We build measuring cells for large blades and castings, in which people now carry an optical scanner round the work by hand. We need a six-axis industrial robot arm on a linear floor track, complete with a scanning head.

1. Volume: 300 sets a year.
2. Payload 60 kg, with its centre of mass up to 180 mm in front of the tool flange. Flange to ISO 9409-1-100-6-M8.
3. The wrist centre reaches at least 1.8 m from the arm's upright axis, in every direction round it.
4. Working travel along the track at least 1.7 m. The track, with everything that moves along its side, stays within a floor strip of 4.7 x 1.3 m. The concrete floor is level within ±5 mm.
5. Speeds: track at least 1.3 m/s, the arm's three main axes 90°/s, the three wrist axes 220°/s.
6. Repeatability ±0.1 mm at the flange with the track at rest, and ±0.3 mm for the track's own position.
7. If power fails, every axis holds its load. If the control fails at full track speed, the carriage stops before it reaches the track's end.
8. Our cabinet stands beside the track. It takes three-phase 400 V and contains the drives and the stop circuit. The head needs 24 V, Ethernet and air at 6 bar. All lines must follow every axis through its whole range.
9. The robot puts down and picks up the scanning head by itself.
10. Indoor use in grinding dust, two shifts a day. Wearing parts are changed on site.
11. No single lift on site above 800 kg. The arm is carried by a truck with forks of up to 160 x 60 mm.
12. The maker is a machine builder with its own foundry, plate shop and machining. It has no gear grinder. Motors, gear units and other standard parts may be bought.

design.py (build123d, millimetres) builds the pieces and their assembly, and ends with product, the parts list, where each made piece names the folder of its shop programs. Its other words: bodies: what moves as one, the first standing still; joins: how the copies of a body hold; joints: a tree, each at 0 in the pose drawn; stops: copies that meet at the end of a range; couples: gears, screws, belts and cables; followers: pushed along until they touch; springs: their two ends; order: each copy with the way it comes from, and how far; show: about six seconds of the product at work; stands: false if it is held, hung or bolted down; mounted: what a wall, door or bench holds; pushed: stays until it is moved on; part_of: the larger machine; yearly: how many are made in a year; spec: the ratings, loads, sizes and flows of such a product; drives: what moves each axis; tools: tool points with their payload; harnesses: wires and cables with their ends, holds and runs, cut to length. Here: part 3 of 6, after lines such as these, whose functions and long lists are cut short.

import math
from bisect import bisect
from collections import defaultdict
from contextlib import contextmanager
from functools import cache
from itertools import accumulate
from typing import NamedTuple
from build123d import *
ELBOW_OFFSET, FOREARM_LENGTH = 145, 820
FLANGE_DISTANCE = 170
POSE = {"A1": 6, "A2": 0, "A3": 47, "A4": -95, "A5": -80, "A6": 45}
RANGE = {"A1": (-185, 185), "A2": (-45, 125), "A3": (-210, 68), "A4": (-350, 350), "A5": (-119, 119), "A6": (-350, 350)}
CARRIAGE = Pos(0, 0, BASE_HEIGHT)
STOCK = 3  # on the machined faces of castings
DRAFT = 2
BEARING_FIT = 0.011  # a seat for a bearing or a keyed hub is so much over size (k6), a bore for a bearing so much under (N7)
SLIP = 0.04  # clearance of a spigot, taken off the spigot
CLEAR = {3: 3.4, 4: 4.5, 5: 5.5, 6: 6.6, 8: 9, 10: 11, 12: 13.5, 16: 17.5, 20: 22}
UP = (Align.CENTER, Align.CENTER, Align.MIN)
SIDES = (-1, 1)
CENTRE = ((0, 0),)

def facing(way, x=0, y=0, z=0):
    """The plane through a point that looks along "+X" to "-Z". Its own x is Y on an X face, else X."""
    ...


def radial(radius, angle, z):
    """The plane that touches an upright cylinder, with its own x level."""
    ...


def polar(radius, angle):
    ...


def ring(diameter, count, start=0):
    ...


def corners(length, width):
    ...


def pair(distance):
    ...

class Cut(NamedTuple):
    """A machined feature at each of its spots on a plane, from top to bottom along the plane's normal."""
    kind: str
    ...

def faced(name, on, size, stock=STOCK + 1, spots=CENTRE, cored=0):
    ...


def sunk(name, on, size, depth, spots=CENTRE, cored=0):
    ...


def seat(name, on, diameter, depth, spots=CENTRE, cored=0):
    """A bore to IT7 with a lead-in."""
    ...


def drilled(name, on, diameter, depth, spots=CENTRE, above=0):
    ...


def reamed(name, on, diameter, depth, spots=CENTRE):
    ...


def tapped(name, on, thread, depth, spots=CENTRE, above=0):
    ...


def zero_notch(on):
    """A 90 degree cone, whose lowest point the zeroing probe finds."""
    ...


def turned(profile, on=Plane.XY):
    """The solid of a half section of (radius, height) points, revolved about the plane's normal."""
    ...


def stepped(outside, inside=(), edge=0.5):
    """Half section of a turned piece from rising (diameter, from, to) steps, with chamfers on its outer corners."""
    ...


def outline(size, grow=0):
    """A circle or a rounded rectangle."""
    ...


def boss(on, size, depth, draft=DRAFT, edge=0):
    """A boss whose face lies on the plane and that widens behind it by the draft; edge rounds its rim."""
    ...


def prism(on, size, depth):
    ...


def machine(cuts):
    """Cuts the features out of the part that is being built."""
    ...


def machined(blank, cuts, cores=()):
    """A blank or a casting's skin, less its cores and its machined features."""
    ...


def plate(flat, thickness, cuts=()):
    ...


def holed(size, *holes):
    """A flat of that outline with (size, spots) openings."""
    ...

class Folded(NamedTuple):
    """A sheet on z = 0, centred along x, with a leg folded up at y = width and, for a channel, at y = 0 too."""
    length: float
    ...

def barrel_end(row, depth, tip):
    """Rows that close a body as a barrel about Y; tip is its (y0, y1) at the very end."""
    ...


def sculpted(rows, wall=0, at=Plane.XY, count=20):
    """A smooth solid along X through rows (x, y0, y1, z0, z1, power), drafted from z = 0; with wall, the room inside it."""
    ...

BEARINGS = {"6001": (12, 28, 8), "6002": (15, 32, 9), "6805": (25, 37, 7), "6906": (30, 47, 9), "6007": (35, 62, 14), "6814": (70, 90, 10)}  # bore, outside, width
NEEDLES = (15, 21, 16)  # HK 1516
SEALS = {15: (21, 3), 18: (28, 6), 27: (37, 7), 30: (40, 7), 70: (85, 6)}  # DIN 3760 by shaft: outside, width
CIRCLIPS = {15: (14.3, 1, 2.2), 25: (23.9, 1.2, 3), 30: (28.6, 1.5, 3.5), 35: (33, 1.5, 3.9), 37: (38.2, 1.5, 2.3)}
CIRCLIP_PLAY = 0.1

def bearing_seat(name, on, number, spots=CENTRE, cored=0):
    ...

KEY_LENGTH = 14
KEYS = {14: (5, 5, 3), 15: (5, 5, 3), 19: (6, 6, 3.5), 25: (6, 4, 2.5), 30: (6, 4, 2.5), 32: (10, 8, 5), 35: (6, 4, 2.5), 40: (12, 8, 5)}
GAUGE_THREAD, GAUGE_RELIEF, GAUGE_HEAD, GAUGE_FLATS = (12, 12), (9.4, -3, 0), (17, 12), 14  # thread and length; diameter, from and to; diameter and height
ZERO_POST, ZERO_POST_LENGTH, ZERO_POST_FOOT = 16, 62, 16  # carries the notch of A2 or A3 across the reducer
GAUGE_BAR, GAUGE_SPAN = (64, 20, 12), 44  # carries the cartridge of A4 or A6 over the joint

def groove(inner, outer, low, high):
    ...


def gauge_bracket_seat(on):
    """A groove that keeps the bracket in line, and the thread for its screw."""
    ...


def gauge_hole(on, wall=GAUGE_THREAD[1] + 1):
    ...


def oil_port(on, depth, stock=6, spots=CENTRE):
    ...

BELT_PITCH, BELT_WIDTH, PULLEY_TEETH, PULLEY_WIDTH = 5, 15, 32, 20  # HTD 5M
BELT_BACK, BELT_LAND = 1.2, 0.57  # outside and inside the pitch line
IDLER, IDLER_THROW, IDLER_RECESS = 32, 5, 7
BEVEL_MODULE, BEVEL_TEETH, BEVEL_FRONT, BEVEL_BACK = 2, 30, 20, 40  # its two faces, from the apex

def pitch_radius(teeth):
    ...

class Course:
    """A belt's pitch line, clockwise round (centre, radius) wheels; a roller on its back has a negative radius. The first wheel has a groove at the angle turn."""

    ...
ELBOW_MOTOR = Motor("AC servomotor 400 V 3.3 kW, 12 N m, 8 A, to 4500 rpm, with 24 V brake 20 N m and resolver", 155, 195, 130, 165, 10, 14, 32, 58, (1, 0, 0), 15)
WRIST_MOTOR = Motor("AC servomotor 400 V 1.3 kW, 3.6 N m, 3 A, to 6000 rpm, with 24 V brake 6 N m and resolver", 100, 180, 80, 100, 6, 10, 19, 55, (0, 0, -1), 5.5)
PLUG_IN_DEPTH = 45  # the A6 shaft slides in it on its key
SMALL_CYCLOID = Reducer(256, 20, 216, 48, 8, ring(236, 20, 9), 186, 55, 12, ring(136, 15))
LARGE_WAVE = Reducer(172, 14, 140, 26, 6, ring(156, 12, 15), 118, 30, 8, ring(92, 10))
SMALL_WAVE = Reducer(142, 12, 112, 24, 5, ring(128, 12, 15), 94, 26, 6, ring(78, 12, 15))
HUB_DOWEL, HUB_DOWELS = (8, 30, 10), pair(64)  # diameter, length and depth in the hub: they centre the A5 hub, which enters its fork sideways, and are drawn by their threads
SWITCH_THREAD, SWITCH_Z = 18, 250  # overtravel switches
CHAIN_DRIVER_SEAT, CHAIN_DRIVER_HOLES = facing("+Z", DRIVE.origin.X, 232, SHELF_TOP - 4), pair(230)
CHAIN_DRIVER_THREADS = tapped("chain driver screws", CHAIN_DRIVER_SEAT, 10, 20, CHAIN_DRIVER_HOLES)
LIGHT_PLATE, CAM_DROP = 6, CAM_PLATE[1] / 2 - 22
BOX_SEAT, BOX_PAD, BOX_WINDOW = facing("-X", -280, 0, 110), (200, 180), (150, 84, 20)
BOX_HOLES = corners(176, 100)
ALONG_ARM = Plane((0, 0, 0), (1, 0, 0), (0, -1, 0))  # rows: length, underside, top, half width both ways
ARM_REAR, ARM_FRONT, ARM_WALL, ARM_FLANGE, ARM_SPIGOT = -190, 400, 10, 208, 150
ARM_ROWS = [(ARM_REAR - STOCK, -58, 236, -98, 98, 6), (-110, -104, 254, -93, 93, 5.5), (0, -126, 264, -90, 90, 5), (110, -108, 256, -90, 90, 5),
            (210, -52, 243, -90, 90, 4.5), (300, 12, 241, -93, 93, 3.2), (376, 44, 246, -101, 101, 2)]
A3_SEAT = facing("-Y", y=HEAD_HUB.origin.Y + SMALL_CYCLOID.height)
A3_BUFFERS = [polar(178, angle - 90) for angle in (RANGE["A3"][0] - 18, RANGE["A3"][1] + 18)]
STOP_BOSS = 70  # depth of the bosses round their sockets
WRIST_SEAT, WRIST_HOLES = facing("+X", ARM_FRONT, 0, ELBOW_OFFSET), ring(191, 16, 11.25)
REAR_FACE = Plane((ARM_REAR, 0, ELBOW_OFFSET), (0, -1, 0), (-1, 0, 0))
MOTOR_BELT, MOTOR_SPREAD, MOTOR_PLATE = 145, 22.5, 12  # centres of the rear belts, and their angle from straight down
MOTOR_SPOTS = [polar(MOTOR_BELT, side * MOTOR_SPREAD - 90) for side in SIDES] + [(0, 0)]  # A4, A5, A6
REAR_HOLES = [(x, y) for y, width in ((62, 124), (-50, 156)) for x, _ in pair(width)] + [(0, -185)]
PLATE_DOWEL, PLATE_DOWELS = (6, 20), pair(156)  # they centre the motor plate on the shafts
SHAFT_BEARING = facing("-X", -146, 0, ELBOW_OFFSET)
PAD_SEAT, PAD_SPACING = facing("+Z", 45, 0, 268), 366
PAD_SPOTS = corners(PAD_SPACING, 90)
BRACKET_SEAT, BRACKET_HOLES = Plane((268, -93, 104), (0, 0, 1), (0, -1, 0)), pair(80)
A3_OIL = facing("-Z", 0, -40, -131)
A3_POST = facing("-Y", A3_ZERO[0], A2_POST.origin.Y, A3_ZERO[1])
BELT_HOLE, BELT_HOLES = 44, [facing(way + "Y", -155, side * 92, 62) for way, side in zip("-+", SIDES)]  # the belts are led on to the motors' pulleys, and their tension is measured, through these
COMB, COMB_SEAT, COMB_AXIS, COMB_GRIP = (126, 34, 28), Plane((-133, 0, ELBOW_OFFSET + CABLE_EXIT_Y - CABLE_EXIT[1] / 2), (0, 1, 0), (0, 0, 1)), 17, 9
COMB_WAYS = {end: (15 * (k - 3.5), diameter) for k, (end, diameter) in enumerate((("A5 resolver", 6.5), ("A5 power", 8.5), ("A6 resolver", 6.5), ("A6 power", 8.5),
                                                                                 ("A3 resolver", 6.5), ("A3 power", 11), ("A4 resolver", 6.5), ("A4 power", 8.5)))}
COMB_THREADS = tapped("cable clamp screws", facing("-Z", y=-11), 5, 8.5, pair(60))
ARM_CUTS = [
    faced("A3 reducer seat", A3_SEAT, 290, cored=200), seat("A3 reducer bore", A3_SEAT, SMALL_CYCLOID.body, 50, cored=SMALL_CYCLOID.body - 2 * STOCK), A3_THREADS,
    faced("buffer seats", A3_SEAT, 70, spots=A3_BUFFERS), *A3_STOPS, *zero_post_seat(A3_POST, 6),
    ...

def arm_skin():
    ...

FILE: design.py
@cache
def arm_cores():
    bore, spigot = SMALL_CYCLOID.body / 2 - STOCK, ELBOW_MOTOR.spigot / 2 - STOCK
    with BuildPart() as room:
        add(sculpted(ARM_ROWS, ARM_WALL, ALONG_ARM))
        add(prism(facing("+X", ARM_FRONT - 34), 900, ARM_FRONT - 34 - ARM_REAR - 22), mode=Mode.INTERSECT)
        add(turned([(0, -100), (128, -100), (128, -66), (118, -60), (118, -36), (76, -10), (76, 50), (96, 62), (96, 100), (0, 100)], facing("+Y")), mode=Mode.SUBTRACT)
        add(prism(SHAFT_BEARING, (300, 96, 10), 20), mode=Mode.SUBTRACT)  # the bridge that carries the shafts
        add([boss(Plane(A3_SEAT.location * Pos(*spot, -STOP_BOSS) * Rot(180, 0, 0)), 64, STOP_BOSS, 0, 18) for spot in A3_BUFFERS], mode=Mode.SUBTRACT)
        add([prism(A3_OIL, 34, 60), prism(A3_POST.offset(10), 34, ZERO_POST_FOOT + 16)], mode=Mode.SUBTRACT)  # bosses round the oil way and the zero post
        add(boss(COMB_SEAT.offset(STOCK), (COMB[0] + 14, COMB[1] + 6, 8), 16, 0), mode=Mode.SUBTRACT)
        add([prism(BRACKET_SEAT, (110, 24, 11), 24), *(prism(Plane(PAD_SEAT.location * Pos(*spot)), 24, 30) for spot in PAD_SPOTS)], mode=Mode.SUBTRACT)
        add(prism(SHAFT_BEARING.offset(5), 54, 30))
        add(prism(WRIST_SEAT.offset(STOCK + 1), ARM_SPIGOT - 2 * STOCK, 50))
        with BuildSketch(REAR_FACE.offset(STOCK + 1)):  # the belts' window
            Polygon(*MOTOR_SPOTS, align=None)
            offset(amount=32)
            Circle(42)
        extrude(amount=-46)
    gear_room = turned([(0, -140), (bore - 3, -140), (bore, -98), (bore, -44), (spigot, -18), (spigot, 98), (spigot - 3, 140), (0, 140)], facing("+Y"))
    return [room.part, gear_room]


def make_forearm():
    return machined(arm_skin(), ARM_CUTS, arm_cores())


def make_belt_cap():
    return machined(turned(stepped([(BELT_HOLE + 0.6, -8, 0), (BELT_HOLE + 8, 0, 3)], [(BELT_HOLE - 4, -8, 0), (0, 0, 3)], 0.8)), [])

def make_cable_clamp():
    """Its two halves and their lining are drawn as one"""
    with BuildPart() as clamp:
        Box(*COMB, align=UP)
        machine([COMB_THREADS, *(drilled("cable", facing("+Y", x, COMB[1] / 2, COMB_AXIS), d + 0.4, COMB[1]) for x, d in COMB_WAYS.values())])
    return clamp.part


# The A4 and A5 motors slide in slots, up to take their belts and down to tension them. Each is screwed to a nut plate in a pocket behind
PLATE_FACE, MOTOR_SLIDE, NUT_PLATE, NUT_POCKET = facing("+Z", z=MOTOR_PLATE), (-2, 5), (86, 86, 10), 8
SLIDE = MOTOR_SLIDE[1] - MOTOR_SLIDE[0]
SLOT_SPOTS = [(x, y + sum(MOTOR_SLIDE) / 2) for x, y in MOTOR_SPOTS[:2]]
WRIST_MOTOR_THREADS, NUT_PLATE_THREADS = (tapped("motor screws", facing("+Z", z=t), WRIST_MOTOR.screw, t, WRIST_MOTOR.holes) for t in (MOTOR_PLATE, LIGHT_PLATE))


def motor_slot(width, radius):
    return width, width + SLIDE, radius


MOTOR_PLATE_CUTS = [
    seat("A6 motor spigot", PLATE_FACE, WRIST_MOTOR.spigot, 4, cored=30), seat("floating bearing", PLATE_FACE.offset(-4), BEARINGS["6805"][1], MOTOR_PLATE - 3.7, cored=30),
    sunk("nut plate pockets", facing("-Z"), motor_slot(NUT_PLATE[0] + 2, 10.5), NUT_POCKET, [(x, -y) for x, y in SLOT_SPOTS]),
    sunk("screw slots", facing("-Z", z=NUT_POCKET), motor_slot(CLEAR[6], 3.2), MOTOR_PLATE - NUT_POCKET + 0.3, [(x + u, v - y) for x, y in SLOT_SPOTS for u, v in WRIST_MOTOR.holes]),
]
MOTOR_PLATE_DRILLING = [WRIST_MOTOR_THREADS, reamed("dowel holes", PLATE_FACE, PLATE_DOWEL[0], MOTOR_PLATE, PLATE_DOWELS)]


def motor_plate_flat():
    half = [(108, -184), (108, -80), (94, -50), (94, 50), (66, 86)]
    with BuildSketch() as flat:
        Polygon((-24, -196), (24, -196), *half, *((-x, y) for x, y in half[::-1]), align=None)
        fillet(flat.vertices(), 14)
        Circle(BEARINGS["6805"][1] / 2 - 3, mode=Mode.SUBTRACT)
        with Locations(*SLOT_SPOTS):
            SlotCenterToCenter(SLIDE, WRIST_MOTOR.spigot + 0.6, 90, mode=Mode.SUBTRACT)
        with Locations(*REAR_HOLES):
            Circle(CLEAR[8] / 2, mode=Mode.SUBTRACT)
    return flat.face()


def make_motor_plate():
    return plate(motor_plate_flat(), MOTOR_PLATE, MOTOR_PLATE_CUTS + MOTOR_PLATE_DRILLING)


def nut_plate_flat():
    return holed(NUT_PLATE, (60, CENTRE))


def make_nut_plate():
    return plate(nut_plate_flat(), LIGHT_PLATE, [NUT_PLATE_THREADS])


# ---------------------------------------------------------------- In-line wrist: origin where its three axes meet
A4_SEAT = facing("-X", -328)
A4_GAUGE_SEAT = Plane((-316, 0, -90), (-1, 0, 0), (0, 0, -1))
NECK_LENGTH = FOREARM_LENGTH + A4_SEAT.origin.X - LARGE_WAVE.height - ARM_FRONT  # from the forearm to the A4 reducer's hub
NECK, NECK_FLANGE, NECK_WEB = 176, 14, 15
WRIST_NECK = stepped([(ARM_SPIGOT - SLIP, -6, 0), (ARM_FLANGE, 0, NECK_FLANGE), (NECK, NECK_FLANGE, NECK_LENGTH + 15)],
                     [(130, -6, NECK_LENGTH - NECK_WEB), (60, NECK_LENGTH - NECK_WEB, NECK_LENGTH), (LARGE_WAVE.hub, NECK_LENGTH, NECK_LENGTH + 3), (169, NECK_LENGTH + 3, NECK_LENGTH + 15)])
NECK_DRILLING = [drilled("flange screws", facing("-Z"), CLEAR[8], NECK_FLANGE, WRIST_HOLES), drilled("hub screws", facing("+Z", z=NECK_LENGTH), CLEAR[8], NECK_WEB, LARGE_WAVE.hub_holes),
                 zero_notch(radial(NECK / 2, -90, FOREARM_LENGTH + A4_GAUGE_SEAT.origin.X - GAUGE_SPAN - ARM_FRONT))]


def make_wrist_neck():
    return machined(turned(WRIST_NECK), NECK_DRILLING)


CHEEK_R, CHEEK_WAIST, FORK_NEAR, FORK_FAR, THROAT = 76, 65, -54, 95, -99
WRIST_ROWS = [(A4_SEAT.origin.X - STOCK, -89, 89, -88, 88, 2), (-295, -91, 90, -88, 88, 2.1), (-235, -92, 88, -82, 82, 2.6), (-170, -92, 96, -78, 78, 3.2),
              (-100, -92, 110, -77, 77, 4.5), (0, -92, 114, -CHEEK_R, CHEEK_R, 7)]
A5_BELT, A6_BELT = 240, 170  # the bevel pairs lie so far behind A5
COVER_SEAT, BELT_FLOOR, CARRIER_FLANGE = facing("-Y", y=-108), facing("-Y", y=-64), 7
COVER_R, COVER_END, COVER_THICKNESS, BELT_ROOM, BELT_ROOM_X = 72, -322, 20, (350, 110, 54), -120
COVER_HOLES = [(x, side * 63) for x in (-270, -195, -120, -45) for side in SIDES] + [polar(63, a) for a in (-66, -22, 22, 66)] + [(-309, side * 24) for side in SIDES]
CARRIER_X, CARRIER_SIZE = -(A5_BELT + A6_BELT) / 2, (160, 100, 40)
CARRIER_WINDOW, CARRIER_HOLES = (146, 70, 34), [(x, side * 42) for x in (-42, 0, 42) for side in SIDES]
CARRIER_SEAT = facing("-Y", CARRIER_X, BELT_FLOOR.origin.Y)
TRUNNION, TRUNNION_FLANGE, TRUNNION_SCREW_R = 70, 8, 42.5
TRUNNION_HOLES = [polar(TRUNNION_SCREW_R, a) for a in (-120, -70, -24, 24, 70, 120)]
A5_SEAT = facing("+Y", y=62)
A5_HUB = A5_SEAT.offset(LARGE_WAVE.height)
CHEEK_GRIP = 10
CHEEK_FILLET, SWING_ROOM = 30, 196  # the root of the cheek that takes A5's torque is rounded, outside the room for the swing housing
THROAT_SEAT, THROAT_COVER, THROAT_HOLES = facing("+X", -115), (58, 6), ring(46, 4, 45)
# A mitre gear goes in on its shaft, through the bore for the spigot of its bearing's housing
HOUSING_SPIGOT, HOUSING_FLANGE, HOUSING_HOLES = 64, (86, 4), ring(76, 4, 45)
TUBE_HOUSING_SEAT, PINION_HOUSING_SEAT = facing("-X", -292), facing("+X", 86)
A5_BUFFER, A5_BUFFER_REACH = (30, 5, 6, 8), 116  # diameter, height, stud, its length; and how far along the nose it strikes
THROAT_SLOPE = -THROAT * math.sin(math.radians(RANGE["A5"][1]))  # from the axis
A5_BUFFER_SEATS = [Plane(Rot(0, end, 0) * facing(way + "Z", A5_BUFFER_REACH, 0, -side * THROAT_SLOPE).location) for end, way, side in zip(RANGE["A5"], "-+", SIDES)]


class WristBelt(NamedTuple):
    """Seen along the wrist's y, with A5's axis at the origin."""
    centres: float
    length: int
    teeth: tuple  # of the plain pulley on the cross shaft, and of the flanged one on A5's axis
    turn: float  # where that has a groove
    post: tuple  # the tensioner's x and z in the wrist
    height: int

    def course(self, setting):
        x, z, _ = Vector(self.post) + polar(IDLER_THROW, setting)
        others = [(Vector(x, -z), -IDLER / 2 - BELT_BACK), (Vector(-self.centres, 0), pitch_radius(self.teeth[0]))]
        return Course([(Vector(), pitch_radius(self.teeth[1])), *(others if self.post[1] > 0 else others[::-1])], self.turn)

    @property
    def setting(self):
        """The eccentric's angle at which the belt is taut."""
        return min(range(-90, 90), key=lambda angle: abs(self.course(angle).length - self.length))

    @property
    def taut(self):
        return self.course(self.setting)

    @property
    def cross_turn(self):
        """From the cross shaft's keyway to a tooth of the belt."""
        course = self.taut
        tooth = min((course.point(s) for s in course.teeth), key=lambda p: p.X)
        return -90 - math.degrees(math.atan2(tooth.Y, tooth.X + self.centres))


# Each belt is 9 to 10 longer than the way round its pulleys: it is laid in the flanged one, and slides on to the plain one. Its tensioner goes in last,
# is taut near the middle of its throw, and takes up about 6 of belt in all. Both are set to 300 N between the shafts
# The A6 belt steps up by 44 to 30, so that the long A6 shaft turns 2930 rpm at most, 0.71 of its whirling speed of 4120 rpm
WRIST_BELTS = {"A6": WristBelt(A6_BELT, 535, (44, 30), POSE["A5"] - 90, (-80, -21), 27), "A5": WristBelt(A5_BELT, 650, (PULLEY_TEETH, PULLEY_TEETH), 0, (-98, 10), 48)}


def housing_seat(on, recess, depth):
    return [faced("housing seat", on, HOUSING_FLANGE[0] + 2, recess), seat("housing spigot", on, HOUSING_SPIGOT, depth), tapped("housing screws", on, 4, 10, HOUSING_HOLES)]


A4_THREADS = tapped("reducer screws", A4_SEAT, 6, 14, LARGE_WAVE.case_holes)
COVER_THREADS = tapped("cover screws", COVER_SEAT, 6, 13, COVER_HOLES)
CARRIER_THREADS = tapped("gear carrier screws", CARRIER_SEAT, 5, 11, CARRIER_HOLES)
TRUNNION_THREADS = tapped("trunnion screws", BELT_FLOOR, 5, 12, TRUNNION_HOLES)
IDLER_SEAT = facing("-Y", y=-66)
IDLER_THREADS = {axis: tapped("tensioner screw", IDLER_SEAT, 6, 12, [belt.post]) for axis, belt in WRIST_BELTS.items()}
THROAT_THREADS = tapped("bearing cover screws", THROAT_SEAT, 4, 8, THROAT_HOLES)
TUBE_HOUSING_CUTS, A4_GAUGE_CUTS = housing_seat(TUBE_HOUSING_SEAT, 9, 15), gauge_bracket_seat(A4_GAUGE_SEAT)
WRIST_OIL = [facing("+Z", -255, 0, 81), facing("+Z", -195, 0, 77), facing("-Z", -190, 0, -76)]  # filler, vent and drain
A5_GAUGE = facing("+Y", -90, FORK_FAR + GAUGE_THREAD[1])
A5_DOWEL_SEAT = A5_HUB.offset(HUB_DOWEL[1] - HUB_DOWEL[2])
# Through the far cheek an anvil backs A5's wave generator while its shaft, pulley and bearing are pressed; a core plug like the cover's then shuts the way
ANVIL_WAY, COVER_PLUG, PLUG_THICKNESS = 38, 42, 4
WRIST_DRILLING = [CARRIER_THREADS, TRUNNION_THREADS, *IDLER_THREADS.values(), gauge_hole(A5_GAUGE), *(tapped("A5 buffer", on, A5_BUFFER[2], 10) for on in A5_BUFFER_SEATS)]
WRIST_CUTS = [
    *(cut for on in WRIST_OIL[:2] for cut in oil_port(on, 26)),
    faced("cover seat", COVER_SEAT, (420, 160, 11), spots=[(-125, 0)]), COVER_THREADS,
    faced("gear carrier seat", CARRIER_SEAT, (164, 104, 42)), sunk("gear window", CARRIER_SEAT, CARRIER_WINDOW, 33),
    faced("trunnion seat", BELT_FLOOR, 104), seat("trunnion", BELT_FLOOR, TRUNNION, 11), *(faced("tensioner seat", IDLER_SEAT, 26, 2, cut.spots) for cut in IDLER_THREADS.values()),
    faced("A4 reducer seat", A4_SEAT, 190, cored=120), seat("A4 reducer bore", A4_SEAT, LARGE_WAVE.body, LARGE_WAVE.depth + 1), A4_THREADS,
    *TUBE_HOUSING_CUTS,
    faced("bearing cover seat", THROAT_SEAT, THROAT_COVER[0] + 2, 17), bearing_seat("A6 shaft bearing", THROAT_SEAT, "6002"), sunk("shaft passage", THROAT_SEAT.offset(-9), 28, 5), THROAT_THREADS,
    *(Cut("pocket", "A5 hub seat", facing(way + "Z", y=A5_HUB.origin.Y - 12), (150, 24, 11), 62, -1, CENTRE) for way in "+-"), *oil_port(WRIST_OIL[2], 26), *A4_GAUGE_CUTS,
    faced("gate pad", A5_DOWEL_SEAT, 84, 7), reamed("hub dowels", A5_DOWEL_SEAT, HUB_DOWEL[0], HUB_DOWEL[1] - HUB_DOWEL[2] + 1, HUB_DOWELS), faced("gauge seat", A5_GAUGE, 20, 6),
    sunk("way for the anvil", A5_DOWEL_SEAT, ANVIL_WAY, HUB_DOWEL[1] - HUB_DOWEL[2] + 1), seat("core plug", A5_DOWEL_SEAT, COVER_PLUG, PLUG_THICKNESS),
    faced("hub screw seats", A5_HUB.offset(CHEEK_GRIP), 15, 14, LARGE_WAVE.hub_holes), drilled("hub screws", A5_HUB.offset(CHEEK_GRIP), CLEAR[8], CHEEK_GRIP + 1, LARGE_WAVE.hub_holes),
]


def cover_outline(grow=0):
    r, end = COVER_R + grow, COVER_END - grow
    with BuildSketch() as shape:
        with BuildLine():
            Polyline((0, r), (end + 32, r), (end, r - 36), (end, 36 - r), (end + 32, -r), (0, -r))
            ThreePointArc((0, -r), (r, 0), (0, r))
        make_face()
        fillet([v for v in shape.vertices() if v.X < -1], 20)
    return shape.face()


@cache
def wrist_skin():
    rim = COVER_SEAT.offset(STOCK).location * cover_outline(1)
    with BuildPart() as skin:
        add(sculpted(WRIST_ROWS + barrel_end(WRIST_ROWS[-1], CHEEK_R, (-92, 112)), count=36))
        extrude(rim, amount=-75)
        add(boss(Plane(A4_GAUGE_SEAT.location * Pos(-3, 0, STOCK)), (32, 32, 5), 10, 5))
    return skin.part


@cache
def wrist_cores():
    flare = THROAT - 110 * math.tan(math.radians(RANGE["A5"][1] - 90))
    with BuildPart() as fork:
        with BuildSketch(facing("-Y", y=FORK_FAR)):
            Polygon((THROAT, 0), (flare, -110), (110, -110), (110, 110), (flare, 110), align=None)
        extrude(amount=FORK_FAR - FORK_NEAR)
        fillet(fork.faces().sort_by(Axis.Y)[-1].edges().sort_by(Axis.X)[:2], CHEEK_FILLET)
        add(prism(facing("+Y", y=FORK_FAR), SWING_ROOM, CHEEK_FILLET))
        add(prism(facing("-Y", y=A5_HUB.origin.Y - STOCK), LARGE_WAVE.hub, 10), mode=Mode.SUBTRACT)
        with BuildPart():  # scallops for the nose at the ends of its swing
            add([prism(Plane(Rot(0, end, 0) * NOSE_END.location), 2 * NOSE_R + 10, 90) for end in RANGE["A5"]])
            Box(400, 400, 2 * CHEEK_WAIST, mode=Mode.SUBTRACT)
    with BuildPart() as room:
        add(prism(facing("-Y", BELT_ROOM_X, -112), BELT_ROOM, 112 + BELT_FLOOR.origin.Y - STOCK))
        add(prism(CARRIER_SEAT.offset(5), (134, 62, 30), 30))
        add(boss(facing("+X", -146, 6), (116, 116, 40), 132, 0, 8))
        add(prism(facing("+X", -128), 80, 30))
        add([prism(on, 20, 22) for on in A5_BUFFER_SEATS], mode=Mode.SUBTRACT)
    return [fork.part, room.part, prism(A4_SEAT.offset(STOCK + 1), LARGE_WAVE.body - 2 * STOCK, LARGE_WAVE.depth + 2)]


def make_wrist_body():
    return machined(wrist_skin(), WRIST_CUTS + WRIST_DRILLING, wrist_cores())


THROAT_COVER_PROFILE = stepped([(THROAT_COVER[0], 0, THROAT_COVER[1])], [(28, 0, 3.5), (0, 3.5, THROAT_COVER[1])])
THROAT_COVER_DRILLING = drilled("screw holes", facing("+Z", z=THROAT_COVER[1]), CLEAR[4], THROAT_COVER[1], THROAT_HOLES)


def make_bearing_cover():
    """Takes the thrust of the A6 shaft's gear, and closes the gear room."""
    return machined(turned(THROAT_COVER_PROFILE), [THROAT_COVER_DRILLING])


COVER_GRIP, COVER_EDGE, COVER_WALL = 9, 3, PLUG_THICKNESS
COVER_PLUG_SEAT = facing("+Z", -100, 0, COVER_THICKNESS)  # the belts' tension is measured through it
COVER_CUTS = [faced("screw seats", facing("+Z", z=COVER_GRIP), 11, COVER_THICKNESS - COVER_GRIP, COVER_HOLES), seat("plug", COVER_PLUG_SEAT, COVER_PLUG, COVER_WALL + 1),
              sunk("belt room", facing("-Z", BELT_ROOM_X), BELT_ROOM, COVER_THICKNESS - COVER_WALL)]
COVER_DRILLING = drilled("screw holes", facing("+Z", z=COVER_GRIP), CLEAR[6], COVER_GRIP, COVER_HOLES)


def make_wrist_cover():
    with BuildPart() as cover:
        extrude(cover_outline(), amount=COVER_THICKNESS)
        chamfer(cover.faces().sort_by(Axis.Z)[-1].edges(), COVER_EDGE)
        machine([*COVER_CUTS, COVER_DRILLING])
    return cover.part


# From a gear's apex: a spacer, which is ground to set the mesh, an open bearing, a hardened collar on which a seal runs, and a sealed bearing close to the pulley
SHIM, SEAL_GAP = 1, 2
INNER_BEARING, TRUNNION_END = BEVEL_BACK + SHIM, TRUNNION_FLANGE - BELT_FLOOR.origin.Y
COLLAR = INNER_BEARING + BEARINGS["6002"][2]
INNER_PULLEY = TRUNNION_END + CIRCLIPS[30][1]  # where the wrist's pulleys begin
OUTER_PULLEY = INNER_PULLEY + PULLEY_WIDTH + 1
SHORT_END = CARRIER_FLANGE - BELT_FLOOR.origin.Y  # where the outer bearings of the cross shafts end
BEARING_BOSS, BOSS_HEIGHT = 44, OUTER_PULLEY - INNER_PULLEY
LONG_END = SHORT_END + BOSS_HEIGHT
CARRIER_DEPTH = -BELT_FLOOR.origin.Y - INNER_BEARING
CARRIER_BOSS = (CARRIER_WINDOW[0] - 2 * SLIP, CARRIER_WINDOW[1] - 2 * SLIP, CARRIER_WINDOW[2] - SLIP)
CROSS_SHAFTS = pair(A5_BELT - A6_BELT)
CARRIER_TOP = facing("+Z", z=CARRIER_FLANGE)
BOSS_TOP = facing("+Z", *CROSS_SHAFTS[0], CARRIER_FLANGE + BOSS_HEIGHT)
CARRIER_CUTS = [bearing_seat("inner bearings", facing("-Z", z=-CARRIER_DEPTH), "6002", CROSS_SHAFTS),
                *(cut for on, end in ((BOSS_TOP, LONG_END), (facing("+Z", *CROSS_SHAFTS[1], CARRIER_FLANGE), SHORT_END))
                  for cut in (bearing_seat("outer bearing", on, "6002"), seat("seal", on.offset(-BEARINGS["6002"][2]), SEALS[18][0], end - BEARINGS["6002"][2] - COLLAR + 1))),
                drilled("screw holes", CARRIER_TOP, CLEAR[5], CARRIER_FLANGE + 1, CARRIER_HOLES)]


def make_gear_carrier():
    with BuildPart() as carrier:
        add([prism(CARRIER_TOP, CARRIER_SIZE, CARRIER_FLANGE), prism(Plane.XY, CARRIER_BOSS, CARRIER_DEPTH), prism(BOSS_TOP, BEARING_BOSS, BOSS_HEIGHT)])
        machine(CARRIER_CUTS)
    return carrier.part


def bore_for(number):
    return BEARINGS[number][1] - BEARING_FIT


# The trunnion and the two housings have their gear's apex at the origin
TRUNNION_NOSE, TRUNNION_RIM = 34, 100
TRUNNION_PLAY = 0.02  # g6: the trunnion slides through the fork into its bearing, which floats, since the reducer's own bearing locates the swing
IDLER_SHOULDER, IDLER_BEARING = INNER_BEARING + BEARINGS["6805"][2], TRUNNION_END - BEARINGS["6906"][2]
IDLER_SEAL = IDLER_BEARING - SEAL_GAP - SEALS[30][1]
TRUNNION_PROFILE = stepped([(TRUNNION - TRUNNION_PLAY, TRUNNION_NOSE, TRUNNION_END - TRUNNION_FLANGE), (TRUNNION_RIM - SLIP, TRUNNION_END - TRUNNION_FLANGE, TRUNNION_END)],
                           [(56, TRUNNION_NOSE, INNER_BEARING), (bore_for("6805"), INNER_BEARING, IDLER_SHOULDER), (34, IDLER_SHOULDER, IDLER_SEAL),
                            (SEALS[30][0], IDLER_SEAL, IDLER_BEARING), (bore_for("6906"), IDLER_BEARING, TRUNNION_END)])
BRIDGE_THREADS = tapped("bridge screws", facing("+Z", z=TRUNNION_END), 5, TRUNNION_FLANGE, [polar(TRUNNION_SCREW_R, a) for a in (-95, -47, 47, 95)])  # they also jack the trunnion out
TRUNNION_DRILLING = [drilled("screw holes", BRIDGE_THREADS.on, CLEAR[5], TRUNNION_FLANGE, TRUNNION_HOLES), BRIDGE_THREADS]


def make_trunnion():
    return machined(turned(TRUNNION_PROFILE), TRUNNION_DRILLING)


# A bridge, centred on the trunnion's rim and open toward the belts, bears the A5 input shaft outside its pulley; so the A6 idler carries its own belt only
BRIDGE_RIM, BRIDGE_FOOT, BRIDGE_OPENING = TRUNNION_END - 3, 9, -12
BRIDGE_BEARING = OUTER_PULLEY + PULLEY_WIDTH + 0.5
BRIDGE_ROOF, BRIDGE_END = BRIDGE_BEARING + 0.5, BRIDGE_BEARING + BEARINGS["6001"][2]
BRIDGE_PROFILE = stepped([(TRUNNION_RIM + 6, BRIDGE_RIM, TRUNNION_END + BRIDGE_FOOT), (74, TRUNNION_END + BRIDGE_FOOT, BRIDGE_END)],
                         [(TRUNNION_RIM, BRIDGE_RIM, TRUNNION_END), (62, TRUNNION_END, BRIDGE_ROOF), (BEARINGS["6001"][1], BRIDGE_ROOF, BRIDGE_END)])
BRIDGE_WINDOW = sunk("belt window", facing("-Z", BRIDGE_OPENING - 25, 0, BRIDGE_RIM), (50, 130, 11), BRIDGE_ROOF - BRIDGE_RIM)
BRIDGE_DRILLING = [drilled(name, facing("-Z", z=TRUNNION_END), size, BRIDGE_FOOT, spots) for name, size, spots in (("screw holes", CLEAR[5], BRIDGE_THREADS.spots), ("room for heads", 9.5, TRUNNION_HOLES[1:-1]))]


def make_pulley_bridge():
    return machined(turned(BRIDGE_PROFILE), [BRIDGE_WINDOW, *BRIDGE_DRILLING])


def housing_steps(flange):
    return [(HOUSING_SPIGOT - SLIP, INNER_BEARING, flange), (HOUSING_FLANGE[0], flange, flange + HOUSING_FLANGE[1])]


def housing_holes(flange):
    return drilled("screw holes", facing("+Z", z=flange + HOUSING_FLANGE[1]), CLEAR[4], HOUSING_FLANGE[1], HOUSING_HOLES)


def circlip_groove(size, face, way):
    """Diameter, from and to of the groove for a circlip that lies above (1) or below (-1) a face."""
    floor, thickness, _ = CIRCLIPS[size]
    return floor, *sorted((face, face + way * (thickness + CIRCLIP_PLAY)))


def grooved(size, face, way):
    floor, low, high = circlip_groove(size, face, way)
    return groove(*sorted((floor / 2, size - floor / 2)), low, high)


TUBE_SPACER, TUBE_FLANGE = 5, -TUBE_HOUSING_SEAT.origin.X - A5_BELT
TUBE_BEARING = BEVEL_BACK + TUBE_SPACER
TUBE_SHOULDER = TUBE_BEARING + BEARINGS["6805"][2]
TUBE_SEAL, TUBE_HOUSING_END = TUBE_SHOULDER + SEAL_GAP, TUBE_SHOULDER + SEAL_GAP + SEALS[27][1]
TUBE_HOUSING_CLIP = (BEARINGS["6805"][1], TUBE_BEARING, -1)
TUBE_HOUSING = stepped([*housing_steps(TUBE_FLANGE), (48, TUBE_FLANGE + HOUSING_FLANGE[1], TUBE_HOUSING_END)],
                       [(bore_for("6805"), INNER_BEARING, TUBE_SHOULDER), (34, TUBE_SHOULDER, TUBE_SEAL), (SEALS[27][0], TUBE_SEAL, TUBE_HOUSING_END)])


def make_bearing_housing():
    return machined(turned(TUBE_HOUSING), [housing_holes(TUBE_FLANGE)], [grooved(*TUBE_HOUSING_CLIP)])


PINION_FLANGE = PINION_HOUSING_SEAT.origin.X
PINION_BEARING, PINION_FLANGE_TOP = LONG_END - BEARINGS["6002"][2], PINION_FLANGE + HOUSING_FLANGE[1]
PINION_HOUSING = stepped([*housing_steps(PINION_FLANGE), (BEARING_BOSS, PINION_FLANGE_TOP, LONG_END)],
                         [(bore_for("6002"), INNER_BEARING, COLLAR), (SEALS[18][0], COLLAR, PINION_BEARING), (bore_for("6002"), PINION_BEARING, LONG_END)])


def make_pinion_housing():
    return machined(turned(PINION_HOUSING), [housing_holes(PINION_FLANGE)])


# Swing housing
SWING_R, SWING_NEAR, SWING_FAR, NOSE_R, NOSE_END = 93, facing("-Y", y=-51), facing("+Y", y=90), 80, facing("+X", 140)
A6_SEAT = facing("+X", 120)
A5_THREADS = tapped("reducer screws", A5_SEAT, 6, 14, LARGE_WAVE.case_holes)
A6_THREADS = tapped("reducer screws", A6_SEAT, 5, 12, SMALL_WAVE.case_holes)
A6_GAUGE_SEAT = facing("+Y", 111, NOSE_R - 3)
PINION_HOUSING_CUTS, A6_GAUGE_CUTS = housing_seat(PINION_HOUSING_SEAT, 9, 56), gauge_bracket_seat(A6_GAUGE_SEAT)
TRUNNION_SEAL = seat("trunnion seal", SWING_NEAR.offset(-BEARINGS["6814"][2]), SEALS[TRUNNION][0], SEALS[TRUNNION][1] + 0.5, cored=76)
STRAP_SEAT, STRAP_PITCH = facing("-Y", 112, -89), 28
STRAP_THREADS = tapped("strap screws", STRAP_SEAT, 6, 15, [(0, y) for y, _ in pair(STRAP_PITCH)])
SWING_GATE = facing("-X", -SWING_R - 0.5)
SWING_OIL, SWING_PLUGS = facing("-X", 1.5 - SWING_R, -3), pair(28)  # filler and vent
SWING_DRILLING = [STRAP_THREADS, zero_notch(facing("+Y", A5_GAUGE.origin.X, SWING_FAR.origin.Y))]
SWING_CUTS = [
    faced("far side", SWING_FAR, 196, cored=160), sunk("reducer flange", SWING_FAR, LARGE_WAVE.outside + 2, 28, cored=130),
    seat("A5 reducer bore", A5_SEAT, LARGE_WAVE.body, LARGE_WAVE.depth + 1, cored=76), A5_THREADS, *A6_GAUGE_CUTS,
    faced("near side", SWING_NEAR, 2 * CHEEK_R + 8, 32, cored=76), bearing_seat("trunnion bearing", SWING_NEAR, "6814", cored=76), TRUNNION_SEAL, faced("strap seat", STRAP_SEAT, (50, 70, 11), spots=[(6, 0)]),
    faced("nose", NOSE_END, 170, cored=130), sunk("reducer flange", NOSE_END, SMALL_WAVE.outside + 2, 20, cored=100),
    seat("A6 reducer bore", A6_SEAT, SMALL_WAVE.body, SMALL_WAVE.depth + 1), A6_THREADS,
    *PINION_HOUSING_CUTS, faced("gate pad", SWING_GATE, 44, 7), *oil_port(SWING_OIL, 20, 4, SWING_PLUGS),
]


@cache
def swing_skin():
    near, far = SWING_NEAR.origin.Y - STOCK, SWING_FAR.origin.Y + STOCK
    with BuildPart() as skin:
        add(turned([(0, 20), (50, 20), (NOSE_R - 4, 70), (NOSE_R, 95), (NOSE_R, NOSE_END.origin.X + STOCK), (0, NOSE_END.origin.X + STOCK)], facing("+X")))
        with BuildSketch(SWING_NEAR.offset(-1)):  # the nose is cut back where it passes the fork's near cheek
            Polygon((0, -90), (127, -90), (91, -26), (91, 26), (127, 90), (0, 90), align=None)
        extrude(amount=40, taper=-DRAFT, mode=Mode.SUBTRACT)
        add(boss(Plane(STRAP_SEAT.location * Pos(6, 0, STOCK)), (30, 46, 8), 22))
        with BuildPart() as barrel:
            add(turned([(0, near), (SWING_R - 3, near), (SWING_R + 2, 0), (SWING_R, far), (0, far)], facing("+Y")))
            fillet(barrel.faces().sort_by(Axis.Y)[0].edges(), 22)
    return skin.part


@cache
def swing_cores():
    with BuildPart() as room:
        add(boss(facing("+Y", y=26), 156, 58, 0, 10))
        split(bisect_by=facing("-X", 43))
        add(turned([(0, -72), (38.5, -72), (40, -54), (40, 38), (67, 38), (67, 65), (84, 65), (84, 93), (82.5, 111), (0, 111)], facing("+Y")))
    return [room.part, turned(stepped([(106, 98, 123), (138, 123, 144)], edge=0), facing("+X"))]


def make_swing_housing():
    return machined(swing_skin(), SWING_CUTS + SWING_DRILLING, swing_cores())


# Drive shafts. Those that carry a mitre gear have its apex at the origin
class Shaft(NamedTuple):
    outside: list  # rising steps: diameter, from, to
    inside: list
    keys: list  # diameter, middle
    circlips: list  # size, the face that it holds, and whether it lies above (1) or below (-1) that
    track: tuple = ()  # the size of the seal that runs on it, and where that begins: induction hardened to 56 HRC, and ground

    @property
    def keyways(self):
        return [Cut("pocket", "keyway", facing("+X", d / 2 - KEYS[d][2]), (KEYS[d][0], KEY_LENGTH, KEYS[d][0] / 2 - 0.4), KEYS[d][2] + 0.5, 0, [(0, z)]) for d, z in self.keys]


def run_of(start, *steps):
    """Steps from where each (diameter, end) ends."""
    return [(d, low, high) for (d, high), low in zip(steps, [start] + [end for _, end in steps])]


def tight(diameter):
    return diameter + BEARING_FIT


JOURNAL, RELIEF = NEEDLES[0] - BEARING_FIT, 0.05  # under needles (h6); and what is taken off where a bearing only passes
TOE, GEAR_KEY, HALF_PULLEY = BEVEL_FRONT - 3, (BEVEL_FRONT + BEVEL_BACK) / 2, PULLEY_WIDTH / 2
TUBE_BORE, NEEDLE_BORE, NEEDLE_DEPTH, TUBE_NOSE = 16, NEEDLES[1] - BEARING_FIT, 20, -4
A4_PULLEY_X = SHAFT_BEARING.origin.X - CIRCLIPS[35][1] - PULLEY_WIDTH  # rear faces, in the forearm
A5_PULLEY_X = A4_PULLEY_X - PULLEY_WIDTH - 1
A4_SHOULDER = ARM_FRONT + NECK_LENGTH + 2
A5_PULLEY = FOREARM_LENGTH - A5_BELT - A5_PULLEY_X - PULLEY_WIDTH
REAR_SPACER, THROAT_SPACER = 2, A6_BELT + round(THROAT_SEAT.origin.X) - BEARINGS["6002"][2] - BEVEL_BACK
REAR_BEARING = A5_PULLEY + PULLEY_WIDTH + REAR_SPACER
REAR_CLIP, THROAT_CLIP = REAR_BEARING + BEARINGS["6805"][2], A6_BELT + THROAT_SEAT.origin.X
A6_TAIL = ARM_REAR - MOTOR_PLATE - PLUG_IN_DEPTH + 2 - FOREARM_LENGTH + A6_BELT


def cross_shaft(pulley, end):
    return Shaft(run_of(TOE, (tight(15), COLLAR), (18, end - BEARINGS["6002"][2]), (tight(15), pulley), (tight(14), pulley + PULLEY_WIDTH)), [],
                 [(15, GEAR_KEY), (14, pulley + HALF_PULLEY)], [(15, BEVEL_FRONT, -1), (15, end, 1)], (18, COLLAR + SEAL_GAP))


A4_TUBE = Shaft(run_of(A4_PULLEY_X, (tight(35), SHAFT_BEARING.origin.X + BEARINGS["6007"][2]), (38, A4_SHOULDER), (tight(35), A4_SHOULDER + 30)), [(28, A4_PULLEY_X, A4_SHOULDER + 30)],
                [(35, A4_SHOULDER + 18), (35, A4_PULLEY_X + HALF_PULLEY)], [(35, SHAFT_BEARING.origin.X, -1)])
A5_TUBE = Shaft(run_of(TUBE_NOSE, (25 - RELIEF, TOE), (tight(25), TUBE_SHOULDER), (27, A5_PULLEY), (tight(25), REAR_CLIP + 3.5)),
                run_of(TUBE_NOSE, (NEEDLE_BORE, TUBE_NOSE + NEEDLE_DEPTH), (TUBE_BORE, REAR_CLIP + 3.5)),
                [(25, GEAR_KEY), (25, A5_PULLEY + HALF_PULLEY)], [(25, BEVEL_FRONT, -1), (25, REAR_CLIP, 1)], (27, TUBE_SEAL))
A6_SHAFT = Shaft(run_of(A6_TAIL, (JOURNAL, TOE), (tight(15), THROAT_CLIP + 3)), [], [(15, GEAR_KEY), (15, A6_TAIL + 20)], [(15, BEVEL_FRONT, -1), (15, THROAT_CLIP, 1)])
A5_CROSS, A6_CROSS = cross_shaft(OUTER_PULLEY, LONG_END), cross_shaft(INNER_PULLEY, SHORT_END)
IDLER_END = INNER_PULLEY + PULLEY_WIDTH
INPUT_SEAL = IDLER_END - SEALS[15][1] - 1
A6_IDLER = Shaft(run_of(TOE - 0.5, (tight(25), IDLER_SHOULDER), (tight(30), IDLER_END)), run_of(TOE - 0.5, (TUBE_BORE, INPUT_SEAL), (NEEDLE_BORE, IDLER_END)),
                 [(25, GEAR_KEY), (30, INNER_PULLEY + HALF_PULLEY)], [(25, BEVEL_FRONT, -1), (30, TRUNNION_END, 1)], (30, IDLER_SEAL))
A5_INPUT = Shaft(run_of(-A5_SEAT.origin.Y, (tight(15), LARGE_WAVE.depth - A5_SEAT.origin.Y), (JOURNAL, OUTER_PULLEY), (tight(14), BRIDGE_BEARING), (12 + BEARING_FIT / 2, BRIDGE_END)), [],
                 [(15, 12 - A5_SEAT.origin.Y), (14, OUTER_PULLEY + HALF_PULLEY)], [])
A6_INPUT = A5_CROSS

def make_shaft(shaft):
    return machined(turned(stepped(shaft.outside, shaft.inside)), shaft.keyways, [grooved(*clip) for clip in shaft.circlips])


def make_a4_drive_tube():
    return make_shaft(A4_TUBE)


def make_a5_drive_tube():
    return make_shaft(A5_TUBE)


def make_a6_drive_shaft():
    return make_shaft(A6_SHAFT)


def make_long_cross_shaft():
    return make_shaft(A5_CROSS)


def make_short_cross_shaft():
    return make_shaft(A6_CROSS)


def make_a6_idler_tube():
    return make_shaft(A6_IDLER)


def make_a5_input_shaft():
    return make_shaft(A5_INPUT)


# Tool flange to ISO 9409-1-100-6-M8: its face on z = 0
FLANGE_FACE = facing("+X")
FLANGE_BACK = A6_SEAT.origin.X + SMALL_WAVE.height - FLANGE_DISTANCE
ISO_RECESS, ISO_HOLES, ISO_PIN, FLANGE_GRIP = 63, ring(100, 6), [polar(50, 90)], 12
FLANGE_RIM = 148
TOOL_FLANGE = stepped([(FLANGE_RIM, FLANGE_BACK - 4, -8), (125, -8, 0)], [(SMALL_WAVE.hub, FLANGE_BACK - 4, FLANGE_BACK), (0, FLANGE_BACK, -7), (ISO_RECESS, -7, 0)], 1)
FLANGE_THREADS = tapped("tool screws", Plane.XY, 8, 15, ISO_HOLES)
FLANGE_CUTS = [faced("screw seats", facing("+Z", z=FLANGE_BACK + FLANGE_GRIP), 11, -FLANGE_BACK - FLANGE_GRIP, SMALL_WAVE.hub_holes),
               drilled("hub screws", facing("+Z", z=FLANGE_BACK + FLANGE_GRIP), CLEAR[6], FLANGE_GRIP + 0.5, SMALL_WAVE.hub_holes), FLANGE_THREADS]
FLANGE_DRILLING = [reamed("locating hole", Plane.XY, 8, 11, ISO_PIN), zero_notch(radial(FLANGE_RIM / 2, 0, A6_GAUGE_SEAT.origin.X + GAUGE_SPAN - FLANGE_DISTANCE))]


def make_tool_flange():
    return machined(turned(TOOL_FLANGE), FLANGE_CUTS + FLANGE_DRILLING)


# ---------------------------------------------------------------- Boxes at the rear of the base: floor on z = 0, y down
class Tub(NamedTuple):
    size: tuple  # at the floor
    depth: float
    wall: float = 5

    @property
    def rim(self):
        grow = self.depth * math.tan(math.radians(DRAFT))
        return self.size[0] + 2 * grow, self.size[1] + 2 * grow, self.size[2] + grow

    @property
    def mouth(self):
        return facing("+Z", z=self.depth)

    @property
    def lid_threads(self):
        return tapped("lid screws", self.mouth, 5, 14, corners(self.size[0] - 12, self.size[1] - 12))

    def rim_cut(self, flange=0):
        return faced("rim", self.mouth, (self.rim[0] + 14, self.rim[1] + 2 * flange + 14, 11))

    def skin(self, edge=6):
        return boss(facing("-Z"), self.size, self.depth + STOCK, edge=edge)

    def room(self, edge=3, posts=True):
        length, width, corner = self.size
        inside = boss(facing("-Z", z=self.wall), (length - 2 * self.wall, width - 2 * self.wall, corner - self.wall), self.depth + 30, edge=edge)
        return inside.cut(*(prism(facing("+Z", x, y, self.depth + STOCK), (24, 24, 9), self.depth + STOCK) for x, y in corners(length - 4, width - 4))) if posts else inside

    def side(self, y, z=0):
        """A spot face on the wall toward -x, from the wall's middle."""
        return facing("-X", -self.size[0] / 2 - 0.5, y, self.depth / 2 + z)


CONNECTOR_BOX, BOARD_BOX, LID = Tub((250, 300, 12), 100), Tub((190, 160, 12), 100), 3
CONNECTOR_BOX_RISE, BOARD_BOX_AT, BOARD_BOX_HOLES, BOARD_WINDOW = 80, (-20, 30), corners(150, 120), (130, 100, 15)
SOCKETS = {name: (CONNECTOR_BOX.side(*at), diameter) for name, at, diameter in (  # data, tool signals, tool data and air
    ("X31", (36, 20), 23), ("X71", (84, 20), 23), ("X74", (60, -18), 12), ("air", (100, -18), 12))}
EARTH_SOCKET, SOCKET_WALL = (CONNECTOR_BOX.side(122, 10), 8), 6
BULKHEAD_ENDS, LOCK_NUT, FINE_PITCH = (-14, 20), 4, {8: 1.25, 12: 1, 18: 1, 23: 1}
# X30, for the motors, is a heavy-duty rectangular connector of size 24B, with that size's cut-out and holes
X30_SEAT, X30_CUT_OUT, X30_FLANGE, X30_BODY, X30_INSERT = CONNECTOR_BOX.side(-62), (112, 35, 3), (140, 43, 3), (120, 43, 6), (104, 34, 2)
X30_GRIP, X30_HEIGHT, X30_BACK, X30_HOOD, X30_GLAND = 4, 27, 14, 62, 24
X30_THREADS = tapped("motor socket screws", X30_SEAT, 4, SOCKET_WALL + 1, corners(130, 32))
CONNECTOR_BOX_CUTS = [
    CONNECTOR_BOX.rim_cut(), CONNECTOR_BOX.lid_threads, sunk("cable window", facing("-Z", y=CONNECTOR_BOX_RISE), BOX_WINDOW, 6),
    drilled("fixing holes", facing("-Z", y=CONNECTOR_BOX_RISE), CLEAR[6], 6, BOX_HOLES),
    *(cut for on, d in (*SOCKETS.values(), EARTH_SOCKET) for cut in (faced("socket seat", on, d + 14), sunk("socket hole", on, d + 0.5, 8))),
    faced("motor socket seat", X30_SEAT, (148, 52, 8)), sunk("motor socket", X30_SEAT, X30_CUT_OUT, 8), X30_THREADS,
]
BOARD_BOX_CUTS = [BOARD_BOX.rim_cut(), BOARD_BOX.lid_threads, sunk("cable window", facing("-Z"), BOARD_WINDOW, 6), tapped("fixing screws", facing("-Z"), 5, 6, BOARD_BOX_HOLES)]


# A split entry frame with a gasket shuts the cable window, and with it both boxes, off from the drum. Its rubber seal has a way for each line
ENTRY_AT, ENTRY_FLANGE, ENTRY_GRIP, ENTRY_WALL, ENTRY_SEAL = Pos(0, CONNECTOR_BOX_RISE, CONNECTOR_BOX.wall), (196, 120, 8), 6, 6, (-29, -13)
ENTRY_SQUEEZE = 2.5
TOOL_LINE_D = {"air": 8, "X74": 5.5, "X71": 7}
ENTRY_WAYS = {"motors": ((44, 8), 30), "resolvers": ((16, -20), 19)} | {name: (at, d) for (name, d), at in zip(TOOL_LINE_D.items(), ((-54, 20), (-32, -14), (14, 16)))}  # place, diameter


def make_entry_frame():
    with BuildPart() as frame:
        add(prism(facing("+Z", z=ENTRY_GRIP), ENTRY_FLANGE, ENTRY_GRIP))
        extrude(outline(BOX_WINDOW, -0.5), amount=ENTRY_SEAL[0])
        extrude(outline(BOX_WINDOW, -ENTRY_WALL), amount=ENTRY_SEAL[0], both=True, mode=Mode.SUBTRACT)
        machine([drilled("screw holes", facing("-Z"), CLEAR[6], ENTRY_GRIP, BOX_HOLES)])
    return frame.part


def make_entry_seal():
    """The inserts for the motors and the resolvers have a hole for each of their six cables, which are drawn as one"""
    low, high = ENTRY_SEAL
    return plate(outline(BOX_WINDOW, ENTRY_SQUEEZE - ENTRY_WALL), high - low, [drilled("way", facing("+Z", *at, high - low), d, high - low) for at, d in ENTRY_WAYS.values()])


def connector_room():
    """The wall with the sockets is square inside, for their nuts."""
    return CONNECTOR_BOX.room() - prism(CONNECTOR_BOX.side(0).offset(20), (400, 400, 1), 20 + SOCKET_WALL)


def make_connector_box():
    return machined(CONNECTOR_BOX.skin(), CONNECTOR_BOX_CUTS, [connector_room()])


def make_board_box():
    return machined(BOARD_BOX.skin(), BOARD_BOX_CUTS, [BOARD_BOX.room()])


def connector_lid_flat():
    x, y = BOARD_BOX_AT
    return holed(CONNECTOR_BOX.rim, (CLEAR[5], CONNECTOR_BOX.lid_threads.spots + [(x + u, y + v) for u, v in BOARD_BOX_HOLES]), (BOARD_WINDOW, [BOARD_BOX_AT]))


def make_connector_lid():
    return plate(connector_lid_flat(), LID)


BOARD, BOARD_THICKNESS, BOARD_HOLES, BOARD_SPACER = (150, 120, 2), 1.6, corners(138, 108) + [(0, -54), (-34, 54)], 12  # resolver converter
BOARD_POSTS = [(x, -y) for x, y in BOARD_HOLES]  # the board hangs under its lid, parts inward
DATA_SOCKET_AT, RESOLVER_SOCKET_AT = (-42, 34), (0, -34)
SOCKET_LOCKS = [(x + u, y) for (x, y), span in ((DATA_SOCKET_AT, 25), (RESOLVER_SOCKET_AT, 63.5)) for u, _ in pair(span)]  # D-sub 9 and 37: they ground the shells, and so the screens
DATA_PINS = {"+24V": 5, "GND": 9, "DATA_A": 1, "DATA_B": 6}


def resolver_pins(axis):
    """Net and pin of each core of a resolver's cable on the board's 37-way socket, pair by pair."""
    pairs = [(f"{winding}_P", f"{winding}_N") for winding in (f"EXC{axis}", f"SIN{axis}", f"COS{axis}")]
    return [(name, 3 * axis - 2 + k + 19 * row) for k, names in enumerate(pairs) for row, name in enumerate(names)]


def board_lid_flat():
    return holed(BOARD_BOX.rim, (CLEAR[5], BOARD_BOX.lid_threads.spots), (CLEAR[3], BOARD_POSTS))


def make_board_lid():
    return plate(board_lid_flat(), LID)


def make_converter_board():
    return plate(holed(BOARD, (3.2, BOARD_HOLES + SOCKET_LOCKS)), BOARD_THICKNESS)


SPACER_THREAD = tapped("board screws", facing("+Z", z=BOARD_SPACER), 3, BOARD_SPACER)


def make_board_spacer():
    with BuildSketch() as hexagon:
        RegularPolygon(2.75, 6, major_radius=False)
    return plate(hexagon.face(), BOARD_SPACER, [SPACER_THREAD])


def make_motor_socket():
    with BuildPart() as housing:
        add([prism(facing("+Z", z=X30_GRIP), X30_FLANGE, X30_GRIP), prism(facing("+Z", z=X30_HEIGHT), X30_BODY, X30_HEIGHT)])
        machine([sunk("insert", facing("-Z"), X30_INSERT, X30_HEIGHT), drilled("screw holes", facing("-Z"), CLEAR[4], X30_GRIP, X30_THREADS.spots)])
    return housing.part


def make_motor_socket_insert():
    return plate(outline(X30_INSERT), X30_BACK + X30_HEIGHT + 12)


def make_motor_plug():
    """Hood, insert and gland. The two locking levers are left out"""
    with BuildPart() as hood:
        add(boss(facing("+Z", z=X30_HOOD), X30_BODY, X30_HOOD, 0, 5))
        add(turned(stepped([(40, 0, X30_GLAND)], [(0, 0, X30_GLAND - 2), (28, X30_GLAND - 2, X30_GLAND)], 1), facing("+Z", z=X30_HOOD)))
        machine([sunk("insert", facing("-Z"), X30_INSERT, 12)])
    return hood.part


def make_bulkhead(diameter):
    """A feed-through with a socket at each end; its collar seats on z = 0."""
    inner, outer = BULKHEAD_ENDS
    return machined(turned(stepped([(diameter, inner, 0), (diameter + 10, 0, 5), (diameter, 5, outer)], [(diameter - 4, inner, inner + 1), (3, inner + 1, outer - 1), (diameter - 4, outer - 1, outer)])), [])


# ---------------------------------------------------------------- Energy chain behind the beam, and overtravel switches
# The chain's radius is 11 times the thickest cable. Each line lies between separators, and is clamped on both end brackets
CHAIN_Y, CHAIN_WIDTH, CHAIN_HEIGHT, CHAIN_CHEEK, CHAIN_R, CHAIN_PITCH = 586, 144, 60, 7, 300, 67
UPPER_LINKS, BEND_LINKS, LOWER_LINKS, CHAIN_MOVING_X = 9, 14, 12, -715
CHAIN_BEND_X = CHAIN_MOVING_X - UPPER_LINKS * CHAIN_PITCH
CHAIN_FIXED_X = CHAIN_BEND_X + LOWER_LINKS * CHAIN_PITCH
CHAIN_LINES, SEPARATOR, LINE_PLAY = {"E1 resolver": 6.5, "E1 power": 11, "X30": 26, "earth": 6, **TOOL_LINE_D, "X31": 8}, 2, 2.4  # diameters
CHAIN_WALLS = list(accumulate((d + LINE_PLAY + SEPARATOR for d in CHAIN_LINES.values()), initial=0))
CHAIN_WALLS = [y - CHAIN_WALLS[-1] / 2 for y in CHAIN_WALLS]
CHAIN_WAYS = {name: (low + high) / 2 for name, low, high in zip(CHAIN_LINES, CHAIN_WALLS, CHAIN_WALLS[1:])}
END_BRACKET, END_BRACKET_AT, CHAIN_CLAMP, CHAIN_CLAMP_AT = (116, 4), 34, (30, 122, 52), 50  # length and thickness; their middles lie so far past the last joint
TROUGH_X, TROUGH_WIDTH = -925, 180
TROUGH_ANCHORS = [(x, TROUGH_WIDTH / 2) for x in (-930, 930)]
CHAIN_ANCHORS = [(CHAIN_FIXED_X - TROUGH_X + 80, TROUGH_WIDTH / 2 + y) for y, _ in pair(90)]
TROUGH = Folded(1950, TROUGH_WIDTH, 70, LID, [(CLEAR[8], TROUGH_ANCHORS + CHAIN_ANCHORS)], channel=True)
CHAIN_LOW = LID + CHAIN_HEIGHT / 2
CHAIN_HIGH = CHAIN_LOW + 2 * CHAIN_R
# The driver is a tray that reaches from the carriage's shelf, under the track's motor, to the chain's moving end
DRIVER_FROM, DRIVER_LENGTH, DRIVER_WIDTH, DRIVER_SHEET = 215, 456, 290, 4
DRIVER_PLACE = CARRIAGE * Pos(CHAIN_DRIVER_SEAT.origin.X + DRIVER_WIDTH / 2, DRIVER_FROM + DRIVER_LENGTH / 2, CHAIN_DRIVER_SEAT.origin.Z) * Rot(0, 0, 90)
CHAIN_THREADS = tapped("end bracket", facing("-Z", CHAIN_MOVING_X + END_BRACKET_AT, CHAIN_Y, DRIVER_PLACE.position.Z + DRIVER_SHEET), 6, 14, corners(80, 120))
DRIVER = Folded(DRIVER_LENGTH, DRIVER_WIDTH, 27, DRIVER_SHEET, channel=True,
                floor_holes=[(CLEAR[cut.size], [tuple((DRIVER_PLACE.inverse() * cut.on.location * Pos(*at)).position)[:2] for at in cut.spots]) for cut in (CHAIN_DRIVER_THREADS, CHAIN_THREADS)])
SWITCH_BRACKET = Folded(80, 90, SWITCH_Z + 25, LID, [(CLEAR[8], [(x, 35) for x, _ in pair(46)])], [(SWITCH_THREAD + 0.5, [(0, SWITCH_Z)])])
SWITCH_Y, SWITCH_LENGTH, SWITCH_NOSE = -368, 40, 16  # set by its two nuts to 4 mm from the cam plate


def chain_run(joints, width, open_links=0):
    """Links from joint to joint, each two cheeks and two crossbars, every second with separators. Their pins are left out"""
    with BuildPart() as run:
        for k, (a, b) in enumerate(zip(joints, joints[1:])):
            link = Plane((a + b) / 2, b - a, (0, 1, 0))
            add([prism(link.offset(side * (width - CHAIN_CHEEK) / 2 + CHAIN_CHEEK / 2), ((b - a).length + 20, CHAIN_HEIGHT, 24), CHAIN_CHEEK) for side in SIDES])
            if k >= open_links:
                with Locations(link), GridLocations(0, CHAIN_HEIGHT - 8, 1, 2):
                    Box(18, 5, width - CHAIN_CHEEK)
                if k % 2:
                    with Locations(*(link.offset(y) for y in CHAIN_WALLS[1:-1])):
                        Box(14, CHAIN_HEIGHT - 8, SEPARATOR)
    return run.part


def end_bracket(x, z, width):
    length, thickness = END_BRACKET
    return prism(facing("-Z", x + END_BRACKET_AT, CHAIN_Y, z - CHAIN_HEIGHT / 2), (length, width, 4), thickness)


def make_energy_chain_lower_run():
    width = CHAIN_WIDTH - 2 * CHAIN_CHEEK - 1
    with BuildPart() as chain:
        add(chain_run([Vector(x, CHAIN_Y, CHAIN_LOW) for x in range(CHAIN_BEND_X, CHAIN_FIXED_X + 1, CHAIN_PITCH)], width))
        add(end_bracket(CHAIN_FIXED_X, CHAIN_LOW, width - 1))
        machine([drilled("anchors", facing("+Z", TROUGH_X, CHAIN_Y - TROUGH_WIDTH / 2, LID + END_BRACKET[1]), CLEAR[8], END_BRACKET[1], CHAIN_ANCHORS)])
    return chain.part
